**Kick-off: three-block PCR thermal cycler**

Shared research and diagnostic labs queue for cyclers because each short run ties up a whole machine. They need one bench instrument with three separate 32-well blocks and heated lids, each block running its own program. We plan 2,500 a year.

**Samples**
- 0.2 ml tubes, 8-strips and 32-well plates on a 9 mm grid, 4 x 8 wells. The tubes fit a 17 degree cone, 5.7 mm at the mouth and 10.5 mm deep. Caps end 10 to 12 mm above the wells. Samples are up to 80 microlitres.
- Blocks run from 4 to 99 C and should peak at 5 C/s when heating. The two 16-well halves of a block may be set 10 C apart.
- Caps are held at 105 C, with 2 to 8 N on each cap of a full block.

**Use**
- One hand opens, closes and clamps a lid, in single strokes, with no more than 25 N. A lid stays where it is left.
- Each lid must last 20,000 closings.
- Lab staff exchange the heating blocks on site without tools.
- Surfaces are wiped with 70% ethanol. Spills on top must not reach the electrics.
- A touch screen of at least 7 inches and a USB-A socket face the user.

**Limits**
- Bench space 370 wide by 630 mm deep, with lids open or shut.
- 22 kg at most.
- 100 to 240 V through a standard 10 A cord for an IEC 60320 C14 inlet.
- Rooms of 15 to 30 C. IEC 61010-1 and 61010-2-010 apply.
- Factory cost below 1,900 euros.

**Making it**
We assemble, test and calibrate in house, and have a machine shop and a sheet-metal shop. Regular suppliers cover castings, forgings, extrusions, plastics, rubber, springs, stampings, glass, circuit boards, cables and coatings.

**Design reasoning**

## What the brief demands

Two loads shape the machine: heat in the blocks and force on the caps.

A zone of 16 wells in aluminium comes to about 27 g, or 24 J/K. At 5 C/s it needs 24 x 5 = 120 W. A Peltier module drawing 3.5 A at 24 V puts in 84 W and must pump the other 36 W from its sink. Sixteen samples of 80 microlitres add 5.4 J/K, or up to 27 W more.

At 2 to 8 N a cap, a full block needs 64 to 256 N. That force must not pass through the user's hand, the hinge or the plastic case.

## Five choices that set the layout

| Question | Options | Outcome |
|---|---|---|
| Two temperatures in one block | One slotted block | An 8 x 70 mm bridge under a 2 mm slot passes 167 x 0.00056 / 0.002 = 47 W/K. Two even halves 10 C apart would need 470 W, far beyond the module. |
| | **Two blocks, 2 mm apart** | The silicone between them passes about 0.4 W at 10 C. |
| Exchange of blocks | Three separate cartridges | Three connectors and three sets of guides. |
| | **One module with all three bays** | One connector and two guides. The cost aim decides. |
| Cooling | A fan for each bay | More even, but two more fans with their wiring. |
| | **One 120 mm fan in the base** | Cheaper, and it stays behind when the module is lifted out. |
| Clamping | Press the lid down onto a catch | 137 N x 120 / 228 = 72 N at the grip: too much. |
| | Screw knob | 4.8 mm at 1.5 mm pitch takes three turns, not one stroke. |
| | **Handle with hooks and a crank** | One stroke of 72 degrees. |
| Lid opening | 90 degrees | The raised handle swings 84 mm behind the case: 650 mm deep. |
| | **56 degrees** | The lid and handle stay in front of the rear face. |

The bays stand 104 mm apart. Each handle is 101 mm wide, which leaves 3 mm between neighbours and keeps the case near 331 mm wide.

## Getting heat in and out

Each zone has its own 17 x 72 mm Peltier module between graphite pads. Two shoulder screws with disc springs pull the block down with 630 N each: 1,260 N on 1,192 mm² is 1.06 MPa. The shoulders seat, so the springs set the force and not the fitter's torque.

The sinks are extruded aluminium with 40 mm fins. Copper would add 222,000 mm³ x 3 x 6.3 mg = 4.2 kg and break the mass limit. Two fins are left out of each sink to make way for the clamp screws.

Three bays draw up to 3 x 8.5 A x 24 V = 612 W, lid heaters included. At half its free flow of 185 m³/h, the fan's air warms by about 20 C. The fins end 1.3 mm above the duct's floor, so little air slips beneath them. A duct and a shelf keep the exhaust away from the intake.

A thermostat on each sink opens at 75 C, and a fuse on each zone at 139 C. They are wired in series to the bay's driver board, which must cut all of the bay's heating current when this loop opens.

## Pressing 32 caps with one hand

The platen hangs from a yoke on four shoulder screws. Round them, four springs of 1 mm wire, 8 mm outside, with six active coils push it down: about 4.9 N/mm each. They start compressed by 3.5 mm. Caps 10 and 12 mm above the block add 1.5 and 3.5 mm:

- 4 x 4.9 x 5.0 = 98 N, or 3.1 N a cap
- 4 x 4.9 x 7.0 = 137 N, or 4.3 N a cap

The handle turns two cams. Their rims run under fixed hooks while an 8 mm crank drives the platen 4.8 mm down and stops 5 degrees past dead centre. On the way up, the platen leaves the tallest caps at about 61 degrees and the rims leave the hooks at about 65, so the lid is not freed under load.

The pivot lies over the middle of the block. The cap force therefore runs from the yoke through the cams to the hooks and the module plate, and the hinge carries almost none of it. Each hook takes half, 69 N.

On each side a sprung ball in the lid's wall drops into a notch of the cam and keeps the handle raised while the user pulls the lid shut. Disc springs and a friction washer at the hinge hold the lid at any angle.

## Keeping liquid above the plate

A foam gasket lies on the module plate. Ribs of the shell and the drip pans press it from 4 to 2.5 mm round the pans and hinge posts. A silicone gasket closes the gap between blocks and pan. The thumb screws stand on 3 mm bosses. There is no drain: the deck is wiped dry.

## Materials and processes at 2,500 a year

| Pieces | Material | Process | What it asks |
|---|---|---|---|
| Case, frame, chin, shell, bezel, trim, grip pockets | PC-ABS V0 | Injection moulding | Even walls, draft; V0 for fire safety |
| Drip pans | PPS-GF40 | Injection moulding | Draft; moulded-in nuts |
| Cam bushes | Acetal | Injection moulding | Draft in the bore |
| Skirts, block gaskets | Silicone | Compression moulding | Draft; a shallow bead that strips from the mould |
| Deck gasket | EPDM foam | Die cutting | One thickness |
| Chassis, duct, shelf, display bracket | Galvanised steel, 1.52 mm | Laser and bend | Bend reliefs, clinch nuts |
| Module plate | 5052, 3.04 mm | Laser and bend | Wide bends |
| Catch and edge strips | Stainless 304, PTFE coat | Laser and bend | Bevelled hook ends |
| Well blocks, platens | 6061 | Milling; blocks anodised | Flat undersides |
| Heat sinks, yokes, posts | 6063, 6061 | Extrusion, then milling | Constant section |
| Lid bodies; cams | A380; zinc | Die casting | Draft, machined bores |
| Handles | A356 | Gravity die casting | Solid rails |
| Lid floors | 5052, 2.66 mm | Laser, countersinking | Flat |
| Module guides | 6061 | Turning | Threads at both ends |
| Platen springs | Spring steel | Coiling | Clear of solid |
| Boards | FR4 | Etching, reflow | Wide copper for the Peltier current |

The cost aim also gives each cam two crank-pin holes, so one casting fits both sides.

## What we buy

We buy the 750 W, 24 V supply, C14 inlet with switch and fuse, fan, 8.4 inch touch display, Peltier modules, sensors, heaters, drawer connector, springs other than the platen's, and fasteners. Each bay's 8.5 A has a 10 A fuse.

## Order of assembly

1. Fit supply, inlet, earth, fuses and control board to the chassis. Add the dock shelf and wire it, then the duct with its fan.
2. Build bezel, trim, frame and display on their bracket and screw them to the chassis. Fit case, feet and chin from below.
3. On the module plate, stack sinks, Peltier modules and blocks. Add gaskets, pans, shell, grip pockets and strips.
4. Build each lid round its post and fit it with the handle raised.
5. Lower the module onto its guides and turn four thumb screws. Test earth and insulation, then calibrate.

## Check against the brief

| Target | Verdict |
|---|---|
| 370 x 630 mm | Met: about 331 x 566, lids open or shut |
| 22 kg | Not shown yet: 18.8 kg is the budget, and the pieces' masses must be summed against it |
| Wells and 9 mm grid | Met: 4 x 8 at 9 mm; 17 degree cones, 5.7 mm at the mouth, 10.5 mm deep |
| 4 to 99 C, 5 C/s | To be tested; 36 W must be pumped at the peak, up to 63 W with full tubes, which the Peltier module's curves must confirm |
| Halves 10 C apart | Leakage is small; evenness to be tested |
| Caps at 105 C | To be tested |
| 2 to 8 N a cap | Met: 3.1 to 4.3 N |
| One hand, 25 N | To be tested; estimate 17 N at most |
| Lid stays put | To be tested; estimated drag 1.9 N m against 1.1 N m of weight |
| 20,000 closings | To be tested |
| Exchange without tools | Met: four thumb screws |
| Ethanol, spills | To be tested |
| Screen and USB-A | Met: 8.4 inches against 7, both in front |
| Own program for each block | Each bay has its driver board, and all three at full load take, with the control board's 1.5 A, 27 A of the supply's 31 A; the firmware is still to be proved |
| 10 A cord | Met: 27 A x 24 V / 0.85 / 100 V = 7.6 A, with 85% efficiency assumed; the rated 950 W would draw 9.5 A |
| Rooms to 30 C, IEC 61010 | To be tested |
| 1,900 euros | Not costed; needs suppliers' quotes and our own hours before release |

These weak spots stay open:

- The handle and hinge forces rest on assumed friction. If the first lids differ, the hinge's disc springs or the handle's ball plungers must change.
- A part-filled block shares the same springs among fewer tubes, so each cap gets more: up to 137 / 8 = 17 N on a lone 8-strip. The instructions must call for empty tubes to share the load.
- The left bay lies 154 mm sideways from the fan's centre; its sink is the first to measure. Should it run too hot, the duct needs a baffle.
- The yoke runs on two pins with 0.04 mm of play, so the seats must be reamed to a position of 0.02 mm.
- A spill left standing on the deck relies on foam alone. If any gets past it, the deck's openings need raised kerbs.

design.py (build123d, millimetres) builds the pieces and their assembly, and ends with product, the parts list, where each made piece names the folder of its shop programs. Its other words: bodies: what moves as one, the first standing still; joins: how the copies of a body hold; joints: a tree, each at 0 in the pose drawn; stops: copies that meet at the end of a range; loops: pins that close a linkage; followers: pushed along until they touch; springs: their two ends; order: each copy with the way it comes from, and how far; show: about six seconds of the product at work; yearly: how many are made in a year; spec: the ratings, loads, sizes and flows of such a product; harnesses: wires and cables with their ends, holds and runs, cut to length; tolerances: datums, sizes and fits that matter, by piece. Part 1 of 3:

FILE: design.py
"""Three-block PCR thermal cycler, 3 x 32 wells, with a heated, cam-clamped lid over each block."""
from functools import cache
from math import cos, radians, sin, sqrt, tan

from build123d import *


# Case
WALL, SEAM = 3, 0.6
ROOT, SHUT_OFF = 0.8, 3  # the radius where a deck or ledge meets a wall that shows; the lean of edges along which a mould's halves shut
HALF, FOOT, SEAM_Z, SHOULDER_Z, RIM_Z, DECK_Z = 165, 15, 186, 216, 254, 205
CHIN_Y, CHIN_LEAN, CHIN_HALF, CHIN_BACK = -225, 27, 105, -180
REAR, SHOULDER_Y, RIM_Y, CORNER, REAR_CORNER = 281, -97, -73, 32, 20
OPENING_HALF, OPENING_Z = 125, 28  # the sill of the opening for the rear panel
GRIP_Y, GRIP_L, GRIP_UP, GRIP_DOWN = 115, 112, 5, 9  # finger recess on the module's seam
GRIP_DEPTH, POCKET_Z, POCKET_T, GRIP_EAR = 13, 172, 1.8, (153.5, GRIP_L / 2 + 7)
GRIP_SCREWS, NOSES = [(s * GRIP_EAR[0], GRIP_Y + e * GRIP_EAR[1]) for s in (-1, 1) for e in (-1, 1)], (-45, 15, 230)
FEET = [(x, y) for x in (-125, 125) for y in (-165, 228)]
CHIN_SCREWS, CHIN_RIBS = [(-70, -191), (70, -191)], (-60, 0, 60)
INTAKE = [(10 * k, y) for k in range(14) for y in (-110, -20)]
INTAKE_SLOT = (80, 5)

# Front: x across, y up the slope, z out of the bezel's face
TILT, SCREEN_AT = 37.5, (0, -209, 190)
FRONT = Location(SCREEN_AT, (TILT, 0, 0))
TRIM = (160, -93, 89.5, 27, 27, 4, 9)  # half width, lower and upper edge, corner radii, bows
TRIM_W, FRAME_DEPTH, LEDGE, BEZEL_T = 7, 17, 3.8, 2.5
GATE, GATE_ROOM = (2, 14, 1.4), 0.8  # the bezel's gate tab; it and the trim ring's gate lie over a pocket in the frame's ledge
SCREEN, DISPLAY = (172, 129), (203, 146, 12)
BRACKET_Z = -BEZEL_T - DISPLAY[2]
USB_AT, LAMP_AT, DOT_PITCH = (-124, -32), (-124, 47), 8
USB_BOARD, USB_BOARD_Z, USB_SCREWS = (-124, 7, 30, 104), -10, [(-124, -14), (-124, 32)]
USB_HOLES, USB_LEGS = [(0, y - USB_BOARD[1]) for _, y in USB_SCREWS], [(0, -6.6), (0, 6.6), (4.2, 0)]
BEZEL_SCREWS = [(x, y) for x in (-118, 118) for y in (-62, 66)]
FRAME_SCREWS = [(x, y) for x in (-147, 147) for y in (-48, 52)]
DISPLAY_SCREWS = [(x, y) for x in (-92, 92) for y in (-60, 60)]
DISPLAY_PLUG, USB_PLUG = (50, -20), (-124, 9)
EAR_SCREWS = [(-30, -31), (35, -31)]

# Chassis and what it carries
SHEET, PLATE_T, BOARD_T, BOARD_R = 1.52, 3.04, 1.6, 2
CLINCH = {3: 4.2, 4: 5.4, 5: 6.4}  # holes for self-clinching nuts, by thread
CHASSIS_HALF, CHASSIS_Z, CHASSIS_FRONT, CHASSIS_SIDE_END, CHASSIS_REAR, PANEL_HALF = 156, 21, -200, 256, 270, 138
CORNER_Z, WINDOW, WINDOWS = 70, (135, 76), [(-88, 77), (72, 77)]
FLOOR_Z, SINK_Z = CHASSIS_Z + SHEET, 189
PLATE_Z, INNER_HALF, PANEL_Y = SINK_Z + PLATE_T, CHASSIS_HALF - SHEET, CHASSIS_REAR - SHEET
DUCT_FRONT, DUCT_LIP, DUCT_Z, DUCT_STEP, SHELF_Z, DUCT_HALF, DUCT_FLANGE = -92, -46, 140, 160, 80, INNER_HALF - 0.3, 18
DUCT_SCREWS, SHELF_SIDE_SCREWS, SHELF_SCREWS = [(-60, 129), (125, 129)], [(185, 69)], [(-30, 69), (100, 69)]
FAN_AT, FAN_SIDE, FAN_PITCH, FAN_BORE, FAN_T = (50, -26), 120, 105, 116, 38
SUPPLY_AT, SUPPLY = (-85, 10), (127, 250, 41)
SUPPLY_SCREWS = [(x, y) for x in (-25, 25) for y in (-75, 75)]
TERMINALS, TERMINAL_AT = [9.5 * k for k in range(-4, 5)], (SUPPLY[1] / 2 - 9.5, 28)  # L, N, earth, three minus, three plus
INLET_AT, INLET_CUT, EARTH_AT = (-90, 45), (47.5, 27.5), (-48, 215)
FUSES_AT, FUSES, FUSES_SCREWS, FUSE_PITCH = (6, 112), (44, 40, 18), [(-14, 0), (14, 0)], 10
CONTROL_AT, CONTROL = (85, 95), (100, 70)
CONTROL_HOLES = [(x, y) for x in (-45, 45) for y in (-30, 30)]
DOCK_Y, DOCK_Z, DOCK, DOCK_EAR = 203, 109, (66, 16), 40
PLATE_HALF, FLANGE_Y, FLANGE_HALF = CHASSIS_HALF + 2, PANEL_Y - 18, INNER_HALF - 4
MODULE_GUIDES, GUIDE_D, GUIDE_TIP, GUIDE_THREADS = [(-52, 231), (52, 231)], 14, (8, 24), (8, 12)  # the tip's diameter and length; depths of M4 above and M5 below
DECK_NUTS, MODULE_HOLE, THUMB_Z, THUMB_BOSS = [(-135, -55), (135, -55)], 5.5, DECK_Z + 3, 12.5
DECK_SCREWS = DECK_NUTS + MODULE_GUIDES
TIES = {"front": (-12, -140), "middle": (-12, 30), "rear": (12, 188), "data": (90, 180)}  # bars between two slots, for cable ties
DRIVER, DRIVER_Z, STANDOFF = (92, 64), 151, 8
DRIVER_HOLES = [(x, y) for x in (-41.5, 41.5) for y in (-27.5, 27.5)]

# Bays: x and y from the middle of a block
BAY, BLOCK_Y = 104, 97
BAYS = (-BAY, 0, BAY)
PITCH, WELL_MOUTH, WELL_DEPTH, WELL_ANGLE = 9, 5.7, 10.5, 17  # 0.2 ml PCR tubes, strips and plates on the 9 mm grid
ZONES, ZONE_WELLS = [(-PITCH, 0), (PITCH, 0)], [(PITCH * (i - 0.5), PITCH * (j - 3.5)) for i in range(2) for j in range(8)]  # each zone is a block of its own
WELLS = [(zone + x, y) for zone, _ in ZONES for x, y in ZONE_WELLS]
BLOCK_SLOT, SLOT_DEPTH, BLOCK_FLANGE = 2, 4, (17, 73, 2.5)
BLOCK = (2 * PITCH - BLOCK_SLOT, 8 * PITCH - BLOCK_SLOT, 12)
BOTH_BLOCKS = (BLOCK[0] + 2 * PITCH, BLOCK[1])
PELTIER, PAD_T, SENSOR, BLOCK_FUSE, LEADS_X = (17, 72, 3.6), 0.2, (1.2, 7), (5.2, 4, 2.3), 5
BLOCK_Z = SINK_Z + 2 * PAD_T + PELTIER[2]
PAN, PAN_Z, PAN_T, KERB = (76, 164), 203.5, 2.5, 0.8
GASKET_RIM, GASKET_GRIP, GASKET_H = 2.4, 0.2, BLOCK[2] - SLOT_DEPTH - BLOCK_FLANGE[2]  # squeezed sideways, by so much at each face
FOAM_T, FOAM_Y, FOAM_WINDOW, SEAL_Z = 4, (6, 272), (64, 153), PLATE_Z + 2.5  # ribs of shell and pans press the deck gasket down to this
PAN_FOOT, COLLAR, INSERT = PLATE_Z - PAN_Z, -7, (4, 5, 8)  # moulded-in nuts: thread, outside, length
PAN_SCREWS, GROMMETS, GROMMET_HOLE = [(x, y) for x in (-27, 27) for y in (-71, 71)], [(-11, 71), (11, 71)], 6
SINK, FIN, FIN_PITCH = (130, 7.7), (1.8, 40), 6
ZONE_SCREWS, CLAMP_SHOULDER, CLAMP_THREAD = [(0, -2 * PITCH), (0, 2 * PITCH)], 20, 5.8  # seated, each pulls with 630 N: 1.06 MPa on a Peltier module
CLAMP_SCREWS = [(zone + x, y) for zone, _ in ZONES for x, y in ZONE_SCREWS]
SINK_SCREWS, CUTOUT_AT = [(x, y) for x in (-24, 24) for y in (-58, 58)], (24, 20)
STRIP_T, STRIP_L, STRIP_HALF, HOOK_L, HOOK_X, HOOK_TIP = 1.21, 168, 10, 24, 39, 43.6
BEVEL, BEVEL_ANGLE, BEVEL_X = 1.5, 29, 40.9  # under both ends of a hook, in line with the cam's rim
STRIP_SCREWS = [(x, BLOCK_Y + y) for x in (-1.5 * BAY + 4, -BAY / 2, BAY / 2, 1.5 * BAY - 4) for y in (-22, 22)]
SHELL_SCREWS = [(x, y) for y in (0, 186) for x in (-BAY / 2, BAY / 2)]

# Lid: x and y from the middle of its block, z from its underside
LID_Z, LID_HALF, LID_H, LID_FRONT, LID_LEAN, LID_REAR, LID_CORNER = 212, 38.7, 58, -99, 13, 133, 5
SEAT_X, FLOOR_T, LID_OPEN, HANDLE_OPEN = 38, 2.66, 56, 72
HINGE, POST_HALF, POST_R, LUG = (120, 10), 16.5, 10, (18.1, 24.3)
LUG_CUT, HINGE_HOLES, NOTCH_Z = (8, 100, (140, 130.2)), (6.1, 11), 20
HEEL_LAND, HEEL_BACK, SHOULDER_SEAT = (28, 36), 30, 2.8  # the open lid leans on the post's heel
HINGE_SHOULDER, WASHER_T, DISC_T, DISC_PAIRS = 20, 1.6, 0.7, 4  # the seated screw presses the nested pairs from 6.8 to 6.2, which gives 910 N
PRESS, STOP_PIN, RIB_X = 0.03, 5, 34  # dowels sit in holes reamed so much under size
ROOF_Z, GUIDE_Z = LID_H - 3, (42, 53)
POST_SCREWS, WIRE_BORE, NOTCH_Y = [(-10.5, 0), (10.5, 0)], 8, 99
POST_PINS, POST_PIN, POST_PIN_DEPTH, SLIP = [(-12, 24), (12, 24)], 4, 8, 0.02  # two dowels aim the lid at its hooks
PIVOT_Z, RAIL_Z, HANDLE_HALF, HANDLE_FRONT, WING = 27, 47.5, 50.5, -128, (32, 91)
TROUGH_Y, TROUGH_L, RAIL_DIMPLES = -108, 78, [(-45, -50), (45, -50)]
STOP_PINS = [(-77, RAIL_Z - STOP_PIN / 2), tuple(Vector(0, 25.5, RAIL_Z - STOP_PIN / 2 - PIVOT_Z).rotate(Axis.X, -HANDLE_OPEN) + (0, 0, PIVOT_Z))[1:]]  # under the rail, shut and open
CAM_R, RIM_R, RIM_SPAN, RIM_H, CAM_X, CAM_L, JOURNAL = 27, 23.5, 83, 5.2, 46.5, 12.2, 25
CAM_SCREW_X, BUSH_D, BUSH_FLANGE, SEAT_D = HANDLE_HALF - 0.25, JOURNAL + 3, 1.5, 36
BUSH_LEAD = 0.7  # the chamfer of a bush's bore in the lid, and the radius under its flange
CRANK, PAST_CENTRE, CRANK_PIN = 8, 5, 5
CAM_PINS = [(CRANK * cos(radians(a)), CRANK * sin(radians(a))) for a in (-45 - PAST_CENTRE, 45 + PAST_CENTRE)]
CRANK_AT = (CRANK * sin(radians(PAST_CENTRE)), PIVOT_Z - CRANK * cos(radians(PAST_CENTRE)))
LIFT = CRANK * (cos(radians(PAST_CENTRE)) - cos(radians(HANDLE_OPEN - PAST_CENTRE)))
HOOK_Z = LID_Z + PIVOT_Z - sqrt(RIM_R**2 - (HOOK_L / 2 - BEVEL) ** 2) + 0.05
SUNK_HEAD = 6.8
FLOOR_SCREWS, CLIP_AT, CLIP_Z = [(0, -59), (-26, 62), (26, 62)], (9.5, 78), 45
SKIRT, SKIRT_NECK, SKIRT_BORE, SKIRT_LIP = (66, 103), (62, 99), (54, 92), 0.8
PLATEN, PLATEN_Z, PLATEN_TRAVEL, PLATEN_TAB, PLATEN_HOLE = (52, 80, 6), 1.5, 6, (20, 5), (4, 3)  # it presses tubes and plates of 19.5 to 24 mm
SPRINGS = [(x, y) for x in (-19.5, 19.5) for y in (-35, 35)]
SPRING_WIRE, SPRING_D, SPRING_FREE, SPRING_FITTED = 1, 8, 19.5, 16
YOKE_HALF, YOKE_L, YOKE_Z, YOKE_T, GUIDES = 33, 84, PLATEN_Z + PLATEN[2] + SPRING_FITTED, 4, [(0, -22), (0, 22)]
GUIDE_PLAY, GUIDE_POSITION = 0.04, 0.02  # a pressed-in bush's bore is E10; the seats of pins and bushes are reamed to this position
LID_POSE, HANDLE_POSE = (0, 27, LID_OPEN), (0, HANDLE_OPEN, HANDLE_OPEN)

# Detent: a sprung ball drops into each cam and holds the handle up while the lid is pulled shut
BALL_PLUNGER_D, BALL_PLUNGER_L, BALL_PLUNGER_NOSE, BALL_PLUNGER_S = 8, 18, 4.5, 1.5  # thread, body length, ball diameter, stroke
BALL_PLUNGER_HEX, BALL_PLUNGER_DEEP = 4, 3.2  # its socket, across flats and deep
BALL_OUT, DETENT = 0.25, 1.1  # how far the ball stands out on the cam's rim, and how much further in the notch
PLUNGER_AT = tuple(Vector(0, -(CAM_R + RIM_R) / 2, 0).rotate(Axis.X, 45 - HANDLE_OPEN) + (0, 0, PIVOT_Z))[1:]

# Mains switch, inside the bought inlet: for each pole a sprung plunger in the rocker runs over a blade's fulcrum and tips it; z from the rocker's pivot
ROCKER_AT, ROCKER_TILT, POLES, STEM = (0, 14, 2), 9, [(0, -3.5), (0, 3.5)], (4.4, 4.4, 10)
BLADE, BLADE_Z, BLADE_TILT, BLADE_LUG, CONTACT_X = (18, 4.6, 0.5), -12.5, 12, (3, 3.6), 7.5  # if a blade sticks, the stem pushes it over by a lug
CLICK_D, CLICK_L, CLICK_WIRE = 2.5, 6, 0.3
CLICK_SEAT = (-BLADE_Z * cos(radians(BLADE_TILT)) - BLADE[2] - CLICK_D / 2) / cos(radians(ROCKER_TILT + BLADE_TILT)) + CLICK_D / 2 - CLICK_L  # the spring's length, on and off

UP, DOWN = (Align.CENTER, Align.CENTER, Align.MIN), (Align.CENTER, Align.CENTER, Align.MAX)
CUT, KEEP = Mode.SUBTRACT, Mode.INTERSECT


def slope(degrees):
    return tan(radians(degrees))


def outline(half, y0, y1, r0, r1, bow0=0, bow1=0, inset=0):
    """A round-cornered outline from y0 to y1, whose ends may bow outward."""
    half, y0, y1 = half - inset, y0 + inset, y1 - inset
    with BuildSketch() as shape:
        with BuildLine():
            for y, bow in ((y0, bow0), (y1, -bow1)):
                ThreePointArc((-half, y + bow), (0, y), (half, y + bow)) if bow else Line((-half, y), (half, y))
            for x in (-half, half):
                Line((x, y0 + bow0), (x, y1 - bow1))
        make_face()
        fillet(shape.vertices().group_by(Axis.Y)[0], r0 - inset)
        fillet(shape.vertices().group_by(Axis.Y)[-1], r1 - inset)
    return shape.face()


def oblong(size, r, inset=0):
    return outline(size[0] / 2, -size[1] / 2, size[1] / 2, r, r, inset=inset)


def lofted(*levels):
    """A solid through (z, outline) levels, straight from one to the next."""
    return Solid.make_loft([face.outer_wire().moved(Pos(0, 0, z)) for z, face in levels], ruled=True)


def across(points, x0, x1):
    """A side profile of (y, z) or (y, z, corner radius), drawn from x0 to x1."""
    with BuildPart() as prism:
        with BuildSketch(Plane.YZ.offset(x0)) as side:
            Polygon(*[p[:2] for p in points], align=None)
            for y, z, r in (p for p in points if len(p) > 2):
                fillet(side.vertices().sort_by_distance((y, z, 0))[0], r)
        extrude(amount=x1 - x0, dir=(1, 0, 0))
    return prism.part


def pegs(places, z0, z1, d, draft=0):
    """Bosses or holes of diameter d at z0, which widen by their draft toward z1."""
    h, way = abs(z1 - z0), (0, 0, z1 - z0)
    return [Solid.make_cone(d / 2, d / 2 + h * slope(draft), h, Plane((x, y, z0), z_dir=way)) if draft else Solid.make_cylinder(d / 2, h, Plane((x, y, z0), z_dir=way)) for x, y in places]


def cross_pegs(places, x0, x1, d):
    """Holes along x at (y, z) places, on both sides."""
    return [Solid.make_cylinder(d / 2, x1 - x0, Plane((s * x0, y, z), z_dir=(s, 0, 0))) for y, z in places for s in (-1, 1)]


def rounded(solid, end, r):
    """With the edges of its lower (0) or upper (-1) end rounded."""
    return solid.fillet(r, solid.edges().group_by(Axis.Z)[end])


def on_both_sides(solid):
    return [solid, solid.mirror(Plane.YZ)]


def folded(plane, middle_line, t, start, end):
    """Sheet of thickness t along a bent line, with an inside radius of t."""
    with BuildPart() as sheet:
        with BuildSketch(plane.offset(start)):
            with BuildLine():
                FilletPolyline(*middle_line, radius=1.5 * t)
            trace(line_width=t)
        extrude(amount=end - start, dir=plane.z_dir)
    return sheet.part


def about(centre, places):
    return [(centre[0] + x, centre[1] + y) for x, y in places]


def in_bays(places):
    return [p for x in BAYS for p in about((x, BLOCK_Y), places)]


def behind_bezel(y, z):
    """Where a point of the front lies in the side view."""
    return tuple((FRONT * Pos(0, y, z)).position)[1:]


# ---------------------------------------------------------------- case
SEAM_V = (SHOULDER_Z - SCREEN_AT[2] + FRAME_DEPTH * cos(radians(TILT))) / sin(radians(TILT))
CASE_SEAM = [behind_bezel(-190, -FRAME_DEPTH), (*behind_bezel(SEAM_V, -FRAME_DEPTH), 20), (SHOULDER_Y + 8, SHOULDER_Z), (-68, SEAM_Z, 14), (300, SEAM_Z)]


@cache
def case_body(inset=0):
    top = 230
    with BuildPart() as body:
        add(lofted(*[(z, outline(HALF + (z - SEAM_Z) * slope(1), CHIN_Y - (z - FOOT) * slope(CHIN_LEAN) + inset / 8, REAR + (z - SEAM_Z) * slope(1), CORNER, REAR_CORNER, 3, 0, inset)) for z in (FOOT + inset, top)]))
        fillet(body.edges().group_by(Axis.Z)[0], 7 - inset)
    return body.part


@cache
def above_case():
    return across([*CASE_SEAM, (300, 300), (CASE_SEAM[0][0], 300)], -200, 200)


@cache
def case_wall():
    with BuildPart() as shell:
        add(case_body())
        add([case_body(WALL), above_case()], mode=CUT)
    return shell.part


def chin_bay(inset=0):
    """Between the two seams; it widens upward, for draft."""
    return lofted(*[(z, outline(CHIN_HALF + z * slope(0.6), -340, CHIN_BACK, 6, 6, inset=inset)) for z in (0, 150)])


def grip_recess(z, depth):
    ends = [(GRIP_Y + s * (GRIP_L / 2 + 2), z) for s in (-1, 1)]
    return across([ends[0], *[(GRIP_Y + s * GRIP_L / 2, SEAM_Z + depth, 3.5) for s in (-1, 1)], ends[1]], -200, 200)


def panel_opening():
    return lofted(*[(z, outline(OPENING_HALF + (z - OPENING_Z) * slope(SHUT_OFF), 260, 300, 3, 3)) for z in (OPENING_Z, 200)])


def make_bottom_case():
    with BuildPart() as case:
        add(case_wall())
        add(chin_bay(), mode=CUT)
        add(panel_opening(), mode=CUT)
        add(grip_recess(SEAM_Z + 1, -GRIP_DOWN), mode=CUT)
        add(pegs(FEET, CHASSIS_Z, FOOT + 2, 12, 2))
        add(pegs(FEET, FOOT, CHASSIS_Z, 5.5, 1), mode=CUT)
        with BuildSketch(Plane.XY.offset(FOOT)):
            with Locations(*INTAKE):
                SlotOverall(*INTAKE_SLOT, rotation=90)
        extrude(amount=WALL, mode=CUT)
    return case.part


def make_chin_panel():
    with BuildPart() as chin:
        add(case_wall())
        add(chin_bay(SEAM), mode=KEEP)
        gusset = [(CHIN_Y + 1.5, FOOT + 2), (CHASSIS_FRONT - 2, FOOT + 2), (CHIN_Y - 45 * slope(CHIN_LEAN) + 2, FOOT + 45)]
        for x in CHIN_RIBS:
            add((across(gusset, -2, 2) & lofted((FOOT, oblong((2, 900), 0.2)), (FOOT + 46, oblong((1.1, 900), 0.2)))).moved(Pos(x, 0, 0)))
        add(pegs(CHIN_SCREWS, CHASSIS_Z, FOOT + 2, 8, 2))
        add(pegs(CHIN_SCREWS, FOOT, CHASSIS_Z, 3.4, 1), mode=CUT)
    return chin.part


@cache
def frame_body(inset=0):
    """Round the bezel it is a narrow band; above, it runs back level as the shoulder."""
    half, low, high, r, _, bow0, bow1 = TRIM
    run, thin = 1 / slope(TILT), inset / sin(radians(TILT)) - inset
    with BuildPart() as body:
        add(lofted(*[(-d, outline(half + 3.3 + d * slope(1.5), low - 3.3 - d * slope(3), high + 3 + d * run - thin, r + 3.3, r + 3.3, bow0, bow1, inset)) for d in (0, 50)]))
    return body.part


def frame_front():
    """The room between the case's seam and the module's."""
    side = [*CASE_SEAM[:2], (SHOULDER_Y, SHOULDER_Z), (SHOULDER_Y, 400), (CASE_SEAM[0][0], 400)]
    return across(side, -200, 200).moved(FRONT.inverse() * Pos(0, -SEAM / 2, SEAM))


def gate_pocket(inner, outer, z):
    """Room for the stubs of the gates, between two insets from the trim ring's right edge; it narrows from the ledge to z."""
    middle = Pos(TRIM[0] - (inner + outer) / 2, 0)
    return lofted(*[(h, oblong((inner - outer, GATE[1] + 4), 1, abs(h + LEDGE) * slope(SHUT_OFF)).moved(middle)) for h in (-LEDGE, z)])


def trim_notch():
    return gate_pocket(TRIM_W + 5, TRIM_W - 1, 0.3 - BEZEL_T)


def make_front_frame():
    with BuildPart() as frame:
        add(frame_body())
        fillet(frame.edges().group_by(Axis.Z)[-1], 1.5)
        add(rounded(frame_body(WALL).split(Plane.XY.offset(-LEDGE - 2.5), Keep.BOTTOM).solid(), -1, ROOT), mode=CUT)
        add(frame_front(), mode=KEEP)
        add(lofted((-LEDGE, outline(*TRIM, inset=-0.2)), (1, outline(*TRIM, inset=-0.3))), mode=CUT)  # seat of the trim ring
        add(gate_pocket(TRIM_W + 4, 0, -LEDGE - GATE_ROOM), mode=CUT)
        add(lofted((-LEDGE - 3, oblong((282, 152), 10)), (0, oblong((282.3, 152.3), 10))), mode=CUT)
        rib = lofted((-FRAME_DEPTH - 4, oblong((1.4, 6.6), 0.5)), (-LEDGE - 2, oblong((1.8, 7), 0.5)))
        add([rib.moved(Pos(x, -91.3, 0)) for x in CHIN_RIBS])  # they back the chin panel's upper edge
        add(pegs(FRAME_SCREWS, BRACKET_Z, -LEDGE - 1, 6.5, 1))
        add(pegs(FRAME_SCREWS, -LEDGE - 1.5, BRACKET_Z, 2.3, 0.5), mode=CUT)
        with BuildSketch(Plane(FRONT.inverse() * Pos(0, -113, 246.6))):  # finger dent in front of the module
            RectangleRounded(22, 13, 3)
        extrude(amount=-1.6, taper=42, mode=CUT)
    return frame.part


def make_trim_ring():
    with BuildPart() as ring:
        add(lofted((-LEDGE, outline(*TRIM)), (0.5, outline(*TRIM, inset=0.1))))
        add(lofted((-BEZEL_T, outline(*TRIM, inset=TRIM_W)), (1, outline(*TRIM, inset=TRIM_W - 0.1))), mode=CUT)
        fillet(ring.edges().group_by(Axis.Z)[-1], 1.5)
        add(lofted((-LEDGE, outline(*TRIM, inset=TRIM_W + 3)), (0, outline(*TRIM, inset=TRIM_W + 2.9))), mode=CUT)  # a lip lies under the bezel
        add(trim_notch(), mode=CUT)
    return ring.part


def make_bezel():
    face, dotted = outline(*TRIM, inset=TRIM_W + 0.3), outline(*TRIM, inset=TRIM_W + 3)
    grid = [(DOT_PITCH * (i + j % 2 / 2), DOT_PITCH * j * 0.8) for i in range(-19, 20) for j in range(-13, 14)]
    dots = [p for p in grid if dotted.is_inside(p) and (abs(p[0]) > SCREEN[0] / 2 + 4 or abs(p[1]) > SCREEN[1] / 2 + 4) and all(abs(p[0] - x) > 7 or abs(p[1] - y) > h for (x, y), h in ((USB_AT, 11), (LAMP_AT, 5)))]
    with BuildPart() as bezel:
        extrude(face, -BEZEL_T, dir=(0, 0, 1))
        add(lofted((-BEZEL_T, oblong(SCREEN, 1)), (0, oblong(SCREEN, 1, -1))), mode=CUT)
        for places, z in ((BEZEL_SCREWS, BRACKET_Z), (USB_SCREWS, USB_BOARD_Z)):
            add(pegs(places, z, -BEZEL_T, 6, 1))
            add(pegs(places, -BEZEL_T, z, 2.3, 0.5), mode=CUT)
        with BuildSketch():
            with Locations(USB_AT):
                RectangleRounded(7.2, 14.6, 1.5)  # USB-A
            with Locations(LAMP_AT):
                Circle(2.6)
        extrude(amount=-BEZEL_T, mode=CUT)
        add(pegs(dots, -0.3, 0, 1.6), mode=CUT)
        with Locations((TRIM[0] - TRIM_W - 0.3, 0, -BEZEL_T)):
            Box(*GATE, align=(Align.MAX, Align.CENTER, Align.MAX))  # gate tab
    return bezel.part


@cache
def shell_body(inset=0):
    """The rim's box, and in front of it the end of the shoulder."""
    low, nose = SEAM_Z + SEAM - inset, SHOULDER_Y + SEAM - inset
    half = lambda z: HALF - (z - SEAM_Z) * slope(1)
    with BuildPart() as body:
        add(lofted(*[(z, outline(half(z), RIM_Y - (RIM_Z - z) * slope(20), REAR - (z - SEAM_Z) * slope(1), 16, REAR_CORNER, inset=inset)) for z in (low, RIM_Z - inset)]))
        with BuildSketch(Plane.XZ.offset(-nose)) as shoulder:
            crown, side = 246.3 - inset, half(low) - 0.3 - inset
            with BuildLine():
                Polyline((-side + 1, crown - 5.5), (-side, low), (side, low), (side - 1, crown - 5.5))
                ThreePointArc((-side + 1, crown - 5.5), (0, crown), (side - 1, crown - 5.5))
            make_face()
            fillet(shoulder.vertices().group_by(Axis.Y)[-1], 22 - inset)
        extrude(amount=45, dir=(0, 1, 0))
    return body.part


def shell_well(inset=0):
    return lofted(*[(z, outline(HALF - 4.1 + (z - DECK_Z) * slope(0.5), RIM_Y + 7 - (z - DECK_Z) * slope(0.5), REAR - 4.1 + (z - DECK_Z) * slope(0.5), 12, REAR_CORNER - 3, inset=inset)) for z in (DECK_Z + inset, RIM_Z + 1)])


def under_shell():
    return across([(-130, 150), (-130, SHOULDER_Z), *CASE_SEAM[2:], (300, 150)], -200, 200).moved(Pos(0, SEAM, SEAM))


def make_module_shell():
    openings = [(0, PAN, 4), (HINGE[0] + (HEEL_BACK - POST_R) / 2, (2 * POST_HALF, POST_R + HEEL_BACK), 0.2)]  # for pans and hinge posts
    room = (shell_body(WALL) - shell_well(-WALL)).solid()
    room = room.fillet(ROOT, [e for e in room.edges() if abs(e.center().Z - DECK_Z + WALL) < 0.01 and e.center().Y > 0])  # under the deck
    room = room.fillet(0.6, room.edges().group_by(Axis.Z)[-1].sort_by(SortBy.LENGTH)[-2:])  # inside the rim's front
    with BuildPart() as shell:
        add(shell_body())
        fillet(shell.edges().sort_by_distance((0, RIM_Y - 3, RIM_Z - 8))[0], WALL / 2)  # the shoulder runs up into the rim
        add([room, rounded(shell_well(), 0, ROOT)], mode=CUT)
        add([under_shell(), grip_recess(SEAM_Z, GRIP_UP)], mode=CUT)
        nose = lofted(*[(z, oblong((reach, t), 0.2).moved(Pos(PLATE_HALF + back + reach / 2, 0))) for z, back, reach, t in ((SEAM_Z - 11, 0.8, 0.8, 1.4), (SEAM_Z - 4, 0.7, 2.9, 1.55), (DECK_Z - 2, 0.4, 3.5, 1.95))])
        web = lofted(*[(z, oblong((3, t), 0.2).moved(Pos(HALF - WALL, 0))) for z, t in ((SEAM_Z + 1, 1.3), (DECK_Z - 2, 1.6))])
        add([side.moved(Pos(0, y, 0)) for side in on_both_sides(nose + web) for y in NOSES])  # they lead it into the case and back the case's walls
        add(pegs(STRIP_SCREWS, SEAL_Z, DECK_Z - 2, 9, 1) + pegs(SHELL_SCREWS + GRIP_SCREWS, PLATE_Z, DECK_Z - 2, 7, 1))
        add(pegs(DECK_SCREWS, PLATE_Z, DECK_Z - 2, THUMB_BOSS, 1) + pegs(DECK_SCREWS, THUMB_Z, DECK_Z - 1, THUMB_BOSS, 2))
        add(pegs(STRIP_SCREWS, DECK_Z, SEAL_Z, 5.2, 0.5) + pegs(SHELL_SCREWS + GRIP_SCREWS, DECK_Z - WALL - 0.1, PLATE_Z, 2.3, 0.5), mode=CUT)
        add(pegs(DECK_SCREWS, THUMB_Z, PLATE_Z, 5, 0.5) + pegs(DECK_SCREWS, DECK_Z, PLATE_Z, 8.4, 0.5), mode=CUT)
        for y, size, r in openings:
            rib = lofted((SEAL_Z, oblong(size, r, -SEAM - 1.7)), (DECK_Z - 2, oblong(size, r, -SEAM - 1.85)))
            opening = lofted((SEAL_Z, oblong(size, r, -SEAM - 0.15)), (DECK_Z - WALL, oblong(size, r, -SEAM)), (DECK_Z, oblong(size, r, -SEAM)))
            with Locations(*in_bays([(0, y)])):
                add(rib)
                add(opening, mode=CUT)
    return shell.part


def pocket_level(z, inset=0):
    return z, oblong((40, GRIP_L), 3, inset + (SINK_Z - z) * slope(SHUT_OFF)).moved(Pos(HALF - GRIP_DEPTH + 20, 0))


def pocket_body(inset=0):
    return rounded(lofted(pocket_level(POCKET_Z + inset, inset), pocket_level(SINK_Z, inset)), 0, POCKET_T / 2 - inset)


def make_grip_pocket():
    """Behind a finger recess; the fingers lift under the module's plate."""
    edge, floor = HALF - WALL - 0.5, POCKET_Z - POCKET_T
    with BuildPart() as pocket:
        add(pocket_body(-POCKET_T))
        with BuildSketch(Plane((GRIP_EAR[0] + 0.8, 0, SINK_Z))):
            RectangleRounded(7.6, 2 * GRIP_EAR[1] + 9, 2)
        extrude(amount=-2)
        add(pocket_body(), mode=CUT)
        with BuildSketch(Plane.XZ):
            Polygon((edge - 2.7, floor), (200, floor), (200, SINK_Z), (edge, SINK_Z), (edge - 0.2, SEAM_Z - GRIP_DOWN), align=None)  # a lead-in below
        extrude(amount=GRIP_L, both=True, mode=CUT)
        add(pegs([(GRIP_EAR[0], s * GRIP_EAR[1]) for s in (-1, 1)], SINK_Z, SINK_Z - 2, 3.4), mode=CUT)
    return pocket.part


def make_deck_gasket():
    """Closed-cell EPDM. It keeps spills out of the module and room air off the cold blocks, and roofs the exhaust."""
    with BuildPart() as gasket:
        with BuildSketch():
            add(outline(PLATE_HALF, *FOAM_Y, 2, 6))
            with Locations(*in_bays([(0, 0)])):
                RectangleRounded(*FOAM_WINDOW, 3, mode=CUT)
            with Locations(*in_bays([(0, HINGE[0] + (HEEL_BACK - POST_R) / 2)])):
                Rectangle(2 * POST_HALF - 1, POST_R + HEEL_BACK - 1, mode=CUT)  # tight round the hinge posts
            for places, d in ((STRIP_SCREWS, FOAM_T), (SHELL_SCREWS[2:], 8), (MODULE_GUIDES, THUMB_BOSS + 1)):
                with Locations(*places):
                    Circle(d / 2, mode=CUT)
            with Locations(*GRIP_SCREWS):
                Rectangle(10, 9, mode=CUT)
        extrude(amount=FOAM_T)
    return gasket.part


def make_module_guide():
    """Its cone catches the module 3 mm off its place, long before the dock's halves meet."""
    top = SINK_Z - SHELF_Z
    with BuildPart() as guide:
        with BuildSketch(Plane.XZ):
            Polygon((0, 0), (GUIDE_D / 2, 0), (GUIDE_D / 2, top - GUIDE_TIP[1]), (GUIDE_TIP[0] / 2, top), (0, top), align=None)
        revolve(axis=Axis.Z)
        add(pegs([(0, 0)], top, top - GUIDE_THREADS[0], 4) + pegs([(0, 0)], 0, GUIDE_THREADS[1], 5), mode=CUT)
    return guide.part


# ---------------------------------------------------------------- sheet metal
def make_chassis():
    mid, floor, top = CHASSIS_HALF - SHEET / 2, CHASSIS_Z + SHEET / 2, PLATE_Z + 0.3  # the rear reaches up to the deck gasket
    step = [(GRIP_EAR[1] + 6, SINK_Z), (GRIP_EAR[1] + 5.5, SINK_Z - 5.5), (GRIP_L / 2 + 3, SINK_Z - 5.5), (GRIP_L / 2 + 2.5, POCKET_Z - 2.5)]
    notch = [(GRIP_Y - y, z) for y, z in step] + [(GRIP_Y + y, z) for y, z in reversed(step)]
    corner = [(CHASSIS_SIDE_END, SINK_Z), (CHASSIS_SIDE_END + 2, top), (PANEL_Y - 0.3, top), (PANEL_Y - 0.3, CORNER_Z), (CHASSIS_SIDE_END, CORNER_Z), (CHASSIS_SIDE_END, 0)]
    side = [(CHASSIS_FRONT, 0), (CHASSIS_FRONT, 115), behind_bezel(-42, -40), behind_bezel(-42, -20), behind_bezel(47, -20), (-142, SINK_Z), *notch, *corner]
    with BuildPart() as chassis:
        add(folded(Plane.XZ, [(-mid, 230), (-mid, floor), (mid, floor), (mid, 230)], SHEET, -300, 300))
        add(across(side, -200, 200), mode=KEEP)
        add(folded(Plane.YZ, [(200, floor), (PANEL_Y + SHEET / 2, floor), (PANEL_Y + SHEET / 2, top)], SHEET, -PANEL_HALF, PANEL_HALF))
        with Locations((0, PANEL_Y + SHEET / 2, top)):
            Box(2 * DUCT_HALF, SHEET, top - CORNER_Z, align=DOWN)  # shuts the corners of the exhaust side
        with BuildSketch(Plane.XY.offset(CHASSIS_Z)):
            with Locations(*INTAKE):
                SlotOverall(*INTAKE_SLOT, rotation=90)
            with Locations(*TIES.values()), GridLocations(7, 1, 2, 1):
                SlotOverall(6, 2.5, rotation=90)
            for places, d in ((FEET, CLINCH[5]), (CHIN_SCREWS + about(CONTROL_AT, CONTROL_HOLES), CLINCH[3]), (about(SUPPLY_AT, SUPPLY_SCREWS) + about(FUSES_AT, FUSES_SCREWS), 4.5), ([EARTH_AT], 4)):
                with Locations(*places):
                    Circle(d / 2)
        extrude(amount=SHEET, mode=CUT)
        with BuildSketch(Plane.XZ.offset(-CHASSIS_REAR)):
            with Locations((0, 133)), GridLocations(8, 1, 31, 1):
                SlotOverall(92, 5, rotation=90)  # exhaust
            with Locations(INLET_AT):
                Rectangle(*INLET_CUT)  # IEC 60320 C14 inlet with switch
            with Locations(*SHELF_SCREWS):
                Circle(2)
        extrude(amount=SHEET, mode=CUT)
        with BuildSketch(Plane.YZ), Locations(*WINDOWS):
            RectangleRounded(*WINDOW, 12)  # ways to the terminals and fuses, with the case off
        extrude(amount=CHASSIS_HALF, both=True, mode=CUT)
        add(cross_pegs(DUCT_SCREWS + SHELF_SIDE_SCREWS + [behind_bezel(*p) for p in EAR_SCREWS], INNER_HALF, CHASSIS_HALF, 4), mode=CUT)
    return chassis.part


def dock_cutout(t, z):
    with BuildPart() as cutout:
        with Locations((0, DOCK_Y, z)):
            Box(DOCK[0] + 0.6, DOCK[1] + 0.6, t, align=DOWN)
        add(pegs([(-DOCK_EAR, DOCK_Y), (DOCK_EAR, DOCK_Y)], z, z - t, CLINCH[3]))
    return cutout.part


def partition(line, z, y0, y1, screws):
    """A bent sheet from wall to wall of the chassis; from y0 to y1 its edges at height z turn down, with nuts."""
    h, mid = SHEET / 2, INNER_HALF - SHEET / 2
    with BuildPart() as sheet:
        add(folded(Plane.YZ, line, SHEET, -DUCT_HALF, DUCT_HALF))
        add(on_both_sides(across([(y0 - 2, z - 3), (y1 + 2, z - 3), (y1 + 2, z + 1), (y0 - 2, z + 1)], INNER_HALF - 2 * SHEET - 1, 200)), mode=CUT)  # bend reliefs
        add(folded(Plane.XZ, [(-mid, z - DUCT_FLANGE), (-mid, z - h), (mid, z - h), (mid, z - DUCT_FLANGE)], SHEET, -y1, -y0))
        add(cross_pegs(screws, INNER_HALF - SHEET, INNER_HALF, CLINCH[3]), mode=CUT)
    return sheet.part


def make_air_duct():
    """With the dock shelf it parts the intake side from the exhaust side; the fan blows up through it into the fins."""
    h = SHEET / 2
    with BuildPart() as duct:
        add(partition([(DUCT_LIP, SINK_Z - h), (DUCT_FRONT, SINK_Z - h), (DUCT_FRONT, DUCT_Z - h), (DUCT_STEP + 5, DUCT_Z - h)], DUCT_Z, DUCT_FRONT + 12, DUCT_STEP - 3, DUCT_SCREWS))
        with BuildSketch(Plane((*FAN_AT, DUCT_Z))):
            for x in (5.6 * k for k in range(-9, 10)):  # a grille guards the fan while the module is out; slots of 4 to ISO 13857
                length = round(sqrt(FAN_BORE**2 / 4 - x**2)) - 1
                with Locations((x, 0)), GridLocations(1, length + 2, 1, 2):
                    SlotOverall(length, 4, rotation=90)
            with Locations(*fan_holes()):
                Circle(2.65)
        extrude(amount=-SHEET, mode=CUT)
        add(pegs(DECK_NUTS, SINK_Z, SINK_Z - SHEET, CLINCH[4]) + pegs(about(FAN_AT, fan_holes()[::2]), SINK_Z, SINK_Z - SHEET, 10), mode=CUT)  # nuts that hold the module down, and ways to the fan's screws
    return duct.part


def make_dock_shelf():
    """It goes in before the duct, so that the dock is wired while the supply lies open."""
    h = SHEET / 2
    line = [(DUCT_STEP, DUCT_Z - SHEET - 0.2), (DUCT_STEP, SHELF_Z - h), (PANEL_Y - h, SHELF_Z - h), (PANEL_Y - h, SHELF_Z - DUCT_FLANGE)]
    with BuildPart() as shelf:
        add(partition(line, SHELF_Z, DUCT_STEP + 12, PANEL_Y - 14, SHELF_SIDE_SCREWS))
        add([dock_cutout(SHEET, SHELF_Z), *pegs(MODULE_GUIDES, SHELF_Z, SHELF_Z - SHEET, 5.2)], mode=CUT)
        with BuildSketch(Plane.XZ.offset(-PANEL_Y)):
            with Locations(*SHELF_SCREWS):
                Circle(CLINCH[3] / 2)
        extrude(amount=SHEET, mode=CUT)
    return shelf.part


def make_module_plate():
    h, on_posts = PLATE_T / 2, lambda places: in_bays(about((0, HINGE[0]), places))
    line = [(DUCT_FRONT - 2, SINK_Z + h), (FLANGE_Y + h, SINK_Z + h), (FLANGE_Y + h, DOCK_Z + h), (DOCK_Y - 13, DOCK_Z + h)]
    with BuildPart() as plate:
        add(folded(Plane.YZ, line, PLATE_T, -PLATE_HALF, PLATE_HALF))
        add(on_both_sides(across([(FLANGE_Y - 6, 0), (300, 0), (300, 200), (FLANGE_Y - 6, 200)], FLANGE_HALF, 200)), mode=CUT)  # the flange hangs between the chassis walls
        add(on_both_sides(across([(0, 0), (300, 0), (300, DOCK_Z + 6.5), (0, DOCK_Z + 6.5)], MODULE_GUIDES[1][0] + GUIDE_D, 200)), mode=CUT)  # only its middle turns forward, for dock and guides
        with BuildSketch(Plane.XY.offset(SINK_Z)):
            with Locations(*in_bays([(0, 0)])):
                Rectangle(68, 100)  # the stack; the heat sink shuts it from below
            for places, d in ((STRIP_SCREWS, CLINCH[3]), (DECK_SCREWS, MODULE_HOLE), (SHELL_SCREWS + GRIP_SCREWS + in_bays(SINK_SCREWS), 3.4), (on_posts(POST_SCREWS) + in_bays(PAN_SCREWS), 4.5),
                              (on_posts(POST_PINS), POST_PIN + SLIP), (on_posts([(0, 0)]), WIRE_BORE + 0.8), (in_bays(GROMMETS), GROMMET_HOLE)):
                with Locations(*places):
                    Circle(d / 2)
        extrude(amount=PLATE_T, mode=CUT)
        with BuildSketch(Plane.XZ.offset(-FLANGE_Y)):
            with Locations(*[p for x in BAYS for p in about((x, DRIVER_Z), DRIVER_HOLES)]):
                Circle(CLINCH[3] / 2)
        extrude(amount=-PLATE_T, mode=CUT)
        add([dock_cutout(PLATE_T, DOCK_Z + PLATE_T), *pegs(MODULE_GUIDES, DOCK_Z, DOCK_Z + PLATE_T, GUIDE_D + 0.5)], mode=CUT)
        add(pegs(on_posts(POST_SCREWS)[2:4], DOCK_Z, DOCK_Z + PLATE_T, 5), mode=CUT)  # a long key reaches the middle post's screws
    return plate.part


def make_display_bracket():
    mid, z = INNER_HALF - SHEET / 2, BRACKET_Z - SHEET / 2
    with BuildPart() as bracket:
        add(folded(Plane.XZ, [(-mid, -38), (-mid, z), (mid, z), (mid, -38)], SHEET, -42, 38))
        with BuildSketch(Plane.XY.offset(BRACKET_Z)):
            Rectangle(2 * (INNER_HALF - 2 * SHEET) - 1, 146)
        extrude(amount=-SHEET)
        with BuildSketch(Plane.XY.offset(BRACKET_Z)):
            with Locations(*BEZEL_SCREWS, *FRAME_SCREWS, *DISPLAY_SCREWS):
                Circle(1.7)
            with Locations(DISPLAY_PLUG, USB_PLUG):
                Rectangle(26, 26)
        extrude(amount=-SHEET, mode=CUT)
        add(cross_pegs(EAR_SCREWS, INNER_HALF - SHEET, INNER_HALF, CLINCH[3]), mode=CUT)
    return bracket.part


def board(size, holes, legs=()):
    with BuildPart() as bare:
        with BuildSketch():
            RectangleRounded(*size, BOARD_R)
            with Locations(*holes):
                Circle(1.6, mode=CUT)
        extrude(amount=BOARD_T)
        if legs:
            add(pegs(legs, 0, BOARD_T, 2.3), mode=CUT)
    return bare.part


def make_control_board():
    return board(CONTROL, CONTROL_HOLES)


def make_driver_board():
    return board(DRIVER, DRIVER_HOLES)


def make_front_board():
    return board(USB_BOARD[2:], USB_HOLES, about((0, USB_AT[1] - USB_BOARD[1]), USB_LEGS))


# ---------------------------------------------------------------- thermal stack
def make_heat_sink(stock=0):
    with BuildPart() as sink:
        with BuildSketch(Plane.XZ):
            with Locations((0, stock)):
                Rectangle(15 * FIN_PITCH + FIN[0], SINK[1] + stock, align=(Align.CENTER, Align.MAX))
            with Locations(*[(x, -SINK[1]) for k in range(16) if abs(x := FIN_PITCH * (k - 7.5)) != PITCH]):
                Rectangle(*FIN, align=(Align.CENTER, Align.MAX))
        extrude(amount=SINK[0] / 2, both=True)
        add(pegs(CLAMP_SCREWS, 0, -SINK[1], 4.1) + pegs([*SINK_SCREWS, CUTOUT_AT], 0, -SINK[1], 3), mode=CUT)
    return sink.part


def make_well_block():
    """One zone of 2 x 8 wells; two stand side by side in a bay, and no metal joins them."""
    with BuildPart() as block:
        Box(*BLOCK_FLANGE, align=UP)
        Box(*BLOCK, align=UP)
        with Locations((0, 0, BLOCK[2])):
            Box(BLOCK_SLOT, BLOCK[1], SLOT_DEPTH, align=DOWN, mode=CUT)
            with GridLocations(1, PITCH, 1, 7):
                Box(BLOCK[0], BLOCK_SLOT, SLOT_DEPTH, align=DOWN, mode=CUT)
        add(pegs(ZONE_WELLS, BLOCK[2] - WELL_DEPTH, BLOCK[2], WELL_MOUTH - 2 * WELL_DEPTH * slope(WELL_ANGLE / 2), WELL_ANGLE / 2), mode=CUT)
        add(pegs(ZONE_SCREWS, 0, CLAMP_THREAD, 3), mode=CUT)
        with BuildSketch(Plane.XZ.offset(-BLOCK_FLANGE[1] / 2)):
            with Locations((0, BLOCK_FLANGE[2] / 2)):
                Circle(SENSOR[0] / 2 + 0.05)  # thermistor well
        extrude(amount=SENSOR[1], mode=CUT)
    return block.part


def make_block_gasket():
    """Round both zones and between them, up to the floor of their slots."""
    with BuildPart() as gasket:
        add(lofted((0, oblong(BOTH_BLOCKS, 0.5, -GASKET_RIM)), (GASKET_H, oblong(BOTH_BLOCKS, 0.5, 0.1 - GASKET_RIM))))
        with Locations(*ZONES):
            add(lofted((0, oblong(BLOCK, 0.6, GASKET_GRIP + 0.05)), (GASKET_H, oblong(BLOCK, 0.6, GASKET_GRIP - 0.05))), mode=CUT)
    return gasket.part


def make_drip_pan():
    """Catches spills; its edge presses the deck gasket and its collar the block's. z = 0 is its floor."""
    edge, seat = SEAL_Z - PAN_Z, GASKET_GRIP - GASKET_RIM
    with BuildPart() as pan:
        add(lofted((edge, oblong(PAN, 4, 0.12)), (-PAN_T, oblong(PAN, 4)), (2, oblong(PAN, 4, 0.1))))
        add([lofted((0, oblong(PAN, 8, 4.5)), (2, oblong(PAN, 8, 2.5))), lofted((edge, oblong(PAN, 4, 1.7)), (-PAN_T, oblong(PAN, 4, 1.85)))], mode=CUT)
        add(lofted((COLLAR, oblong(BOTH_BLOCKS, 0.5, seat - 1.7)), (-PAN_T, oblong(BOTH_BLOCKS, 0.5, seat - 1.8))))
        add(lofted((0, oblong(BOTH_BLOCKS, 0.5, -2.4)), (KERB, oblong(BOTH_BLOCKS, 0.5, -1.6))))
        add(lofted(*[(z, oblong(BOTH_BLOCKS, 0.5, seat + inset)) for z, inset in ((COLLAR, -0.6), (COLLAR + 1, 0), (-PAN_T, 0.1))]), mode=CUT)
        add(lofted((-PAN_T, oblong(BOTH_BLOCKS, 0.2, -0.4)), (KERB, oblong(BOTH_BLOCKS, 0.2, -0.5))), mode=CUT)
        add(pegs(PAN_SCREWS, PAN_FOOT, -PAN_T, 9, 1))
        add(pegs(PAN_SCREWS, -PAN_T, PAN_FOOT, 3.4, 1) + pegs(PAN_SCREWS, PAN_FOOT, PAN_FOOT + INSERT[2], INSERT[1]), mode=CUT)
        with BuildSketch():
            with GridLocations(38, 84, 2, 2):
                SlotOverall(10, 4)  # pips that locate a tube tray
        extrude(amount=1.5, taper=10)
    return pan.part


def catch_strip(sides, bevelled):
    """A strip on the deck with a hook for the lid on each of these sides."""
    h, root, tip, top = STRIP_T / 2, BAY / 2 - HOOK_X - STRIP_T / 2, BAY / 2 - HOOK_TIP, HOOK_Z - DECK_Z + STRIP_T / 2
    edge, screws = (STRIP_HALF, 0) if len(sides) == 2 else (4, -4)
    with BuildPart() as strip:
        with BuildSketch():
            with Locations(((edge - STRIP_HALF) / 2, 0)):
                RectangleRounded(STRIP_HALF + edge, STRIP_L, 1)
            with Locations(*[(screws, y - BLOCK_Y) for _, y in STRIP_SCREWS[:2]]):
                Circle(1.7, mode=CUT)
        extrude(amount=STRIP_T)
        for s in sides:
            add(folded(Plane.XZ, [(0, h), (s * root, h), (s * root, top), (s * tip, top)], STRIP_T, -HOOK_L / 2, HOOK_L / 2))
        for s, end in [(s, end) for s in sides for end in (-1, 1) if bevelled]:
            rise = BEVEL * slope(BEVEL_ANGLE)
            wedge = [(end * (HOOK_L / 2 - y), top - h + z) for y, z in ((2 * BEVEL, -rise), (0, -rise), (0, rise))]
            add(across(wedge, *sorted((s * tip, s * (BAY / 2 - BEVEL_X)))), mode=CUT)
    return strip.part


def make_catch_strip(bevelled=True):
    return catch_strip((-1, 1), bevelled)


def make_edge_strip(bevelled=True):
    return catch_strip((-1,), bevelled)


def make_hinge_post():
    foot = PLATE_Z - LID_Z - HINGE[1]
    low, high = (tuple(Vector(0, lid_level(z)[1].bounding_box().max.Y - HINGE[0], z - HINGE[1]).rotate(Axis.X, -LID_OPEN))[1:] for z in HEEL_LAND)
    with BuildPart() as post:
        with BuildSketch(Plane.YZ):
            Circle(POST_R)
            Rectangle(2 * POST_R, -foot, align=(Align.CENTER, Align.MAX))
            Polygon((POST_R, foot), (HEEL_BACK, foot), (HEEL_BACK, high[1] - 1.5), high, low, (low[0] - 6, -POST_R - 4), (POST_R, -POST_R - 4), align=None)
        extrude(amount=POST_HALF, both=True)
        add(pegs([(0, 0)], foot, POST_R, WIRE_BORE) + pegs(POST_SCREWS, foot, foot + 12, 4) + cross_pegs([(0, 0)], 0, POST_HALF, 5), mode=CUT)
        add(cross_pegs([(0, 0)], POST_HALF - SHOULDER_SEAT, POST_HALF, 6), mode=CUT)  # seats of the screws' shoulders
        add(pegs(POST_PINS, foot, foot + POST_PIN_DEPTH + 1.7, POST_PIN - PRESS), mode=CUT)
    return post.part

# ---------------------------------------------------------------- lid
def lid_level(z, inset=0):
    """The lid's outside at height z; it is widest at the parting line, level with the wings' lower edge."""
    draft = abs(z - RAIL_Z) * slope(0.8)
    return z, outline(LID_HALF - draft, LID_FRONT + z * slope(LID_LEAN), LID_REAR + 0.7 - draft, LID_CORNER, LID_CORNER, inset=inset)


def lid_room(z, inset=0):
    wall = 2.2 + z * slope(1.3)
    return z, outline(SEAT_X - wall, LID_FRONT + z * slope(LID_LEAN) + 2.8, LID_REAR - wall, 3, 3, inset=inset)


def make_lid_body(machined=True):
    with BuildPart() as lid:
        add(lofted(lid_level(0), lid_level(RAIL_Z), lid_level(LID_H)))
        add(lofted(*[(z, outline(HANDLE_HALF, *WING, 3.5, 6, inset=(z - RAIL_Z) * slope(1.5))) for z in (RAIL_Z, LID_H)]))  # wings, in line with the handle
        fillet(lid.edges().group_by(Axis.Z)[-1], 1)
        room = lofted(lid_room(0), lid_room(ROOF_Z))
        add(room.fillet(1, room.edges().group_by(Axis.Z)[-1]), mode=CUT)
        for s in (-1, 1):
            add(lofted((RAIL_Z, oblong((7, 52), 2)), (ROOF_Z, oblong((6.2, 51.2), 2))).moved(Pos(s * 43.7, sum(WING) / 2, 0)), mode=CUT)
            add(lofted((FLOOR_T + 0.5, oblong((6.9, 22), 1)), (ROOF_Z, oblong((8, 23), 1))).moved(Pos(s * sum(LUG) / 2, HINGE[0] + 1, 0)))  # hinge lugs
            add(lofted((FLOOR_T + 0.5, oblong((3, 12), 0.6)), (ROOF_Z, oblong((4, 13), 0.6))).moved(Pos(s * (RIB_X + 1.5), STOP_PINS[1][0], 0)))  # ribs behind the stop pins
            add(lofted((PLUNGER_AT[1] - 5.7, oblong((7, 14), 1.5)), (ROOF_Z, oblong((8.2, 15.2), 1.5))).moved(Pos(s * (RIB_X - 0.5), PLUNGER_AT[0], 0)))  # bosses of the ball plungers
        add(pegs(FLOOR_SCREWS, FLOOR_T, ROOF_Z, 6, 0.55) + pegs(GUIDES, GUIDE_Z[0], ROOF_Z, 11, 1.5) + pegs([CLIP_AT], CLIP_Z, ROOF_Z, 8, 1.5))
        add(pegs(GUIDES, GUIDE_Z[1], GUIDE_Z[0], 4.4, 2) + pegs([CLIP_AT], CLIP_Z + 7, CLIP_Z, 2.5, 2), mode=CUT)  # cored leads
        add(lofted((0, oblong((2 * POST_HALF + 2, 12), 0.5)), (NOTCH_Z, oblong((2 * POST_HALF + 1, 12), 0.5))).moved(Pos(0, LID_REAR, 0)), mode=CUT)  # room for the post
        if machined:
            width, y0, ends = LUG_CUT
            with BuildSketch():
                for x, y1 in zip((LUG[0] - width / 2, LUG[1] + width / 2), ends):
                    with Locations((-x, (y0 + y1) / 2), (x, (y0 + y1) / 2)):
                        SlotOverall(y1 - y0, width, rotation=90)
            extrude(amount=NOTCH_Z, mode=CUT)
            add(cross_pegs([(0, PIVOT_Z)], 30, 40, BUSH_D) + cross_pegs([(0, PIVOT_Z)], SEAT_X, 40, SEAT_D) + cross_pegs(STOP_PINS, 30, 39, STOP_PIN - PRESS), mode=CUT)
            add(on_both_sides(Solid.make_cone(BUSH_D / 2, BUSH_D / 2 + BUSH_LEAD, BUSH_LEAD, Plane((SEAT_X - BUSH_LEAD, 0, PIVOT_Z), z_dir=(1, 0, 0)))), mode=CUT)
            add(cross_pegs([HINGE], 15, 30, HINGE_HOLES[0]) + cross_pegs([HINGE], 30, 40, HINGE_HOLES[1]) + cross_pegs([PLUNGER_AT], 25, 40, BALL_PLUNGER_D), mode=CUT)
            add(pegs(FLOOR_SCREWS, 0, 12, 3) + pegs(GUIDES, *GUIDE_Z, 6 - PRESS) + pegs([CLIP_AT], 40, CLIP_Z + 7.5, 4), mode=CUT)
    return lid.part


def make_lid_floor():
    with BuildPart() as floor:
        with BuildSketch() as blank:
            add(outline(SEAT_X - 2.5, LID_FRONT + 3.6, LID_REAR - 2.6, 3, 3))
            add(outline(LUG[0] + 0.6, NOTCH_Y, LID_REAR + 9, 2, 2), mode=CUT)
            RectangleRounded(*SKIRT_NECK, 5, mode=CUT)
        extrude(amount=FLOOR_T)
        with Locations(Plane.XY.rotated((0, 180, 0))), Locations(*FLOOR_SCREWS):
            CounterSinkHole(1.7, SUNK_HEAD / 2, counter_sink_angle=90)
    return floor.part


def make_skirt():
    """Keeps draughts off the caps. The shut lid rests on its foot, and a thin lip stays on the pan when the tubes lift the lid to its hooks."""
    low, top = PAN_Z - LID_Z, 9
    with BuildPart() as skirt:
        add(lofted((low, oblong(SKIRT, 7, 0.8)), (0, oblong(SKIRT, 7))))
        add(lofted((low, oblong(SKIRT, 7, 2.3)), (low + 4, oblong(SKIRT_BORE, 3, -2.5))), mode=CUT)
        add(lofted((low - SKIRT_LIP, oblong(SKIRT_BORE, 3, -1.8)), (low + 4, oblong(SKIRT_BORE, 3, -1.9))))  # the lip
        extrude(oblong(SKIRT_NECK, 5, 0.05), FLOOR_T + 0.1, dir=(0, 0, 1))
        add(lofted((FLOOR_T + 0.1, oblong(SKIRT_NECK, 5, -0.7)), (FLOOR_T + 0.6, oblong(SKIRT_NECK, 5, -0.7)), (top, oblong(SKIRT_NECK, 5, 1.8))))  # the bead snaps through the lid's floor
        add(lofted((low - SKIRT_LIP, oblong(SKIRT_BORE, 3, -1.2)), (0, oblong(SKIRT_BORE, 3, -1)), (top, oblong(SKIRT_BORE, 3))), mode=CUT)
    return skirt.part
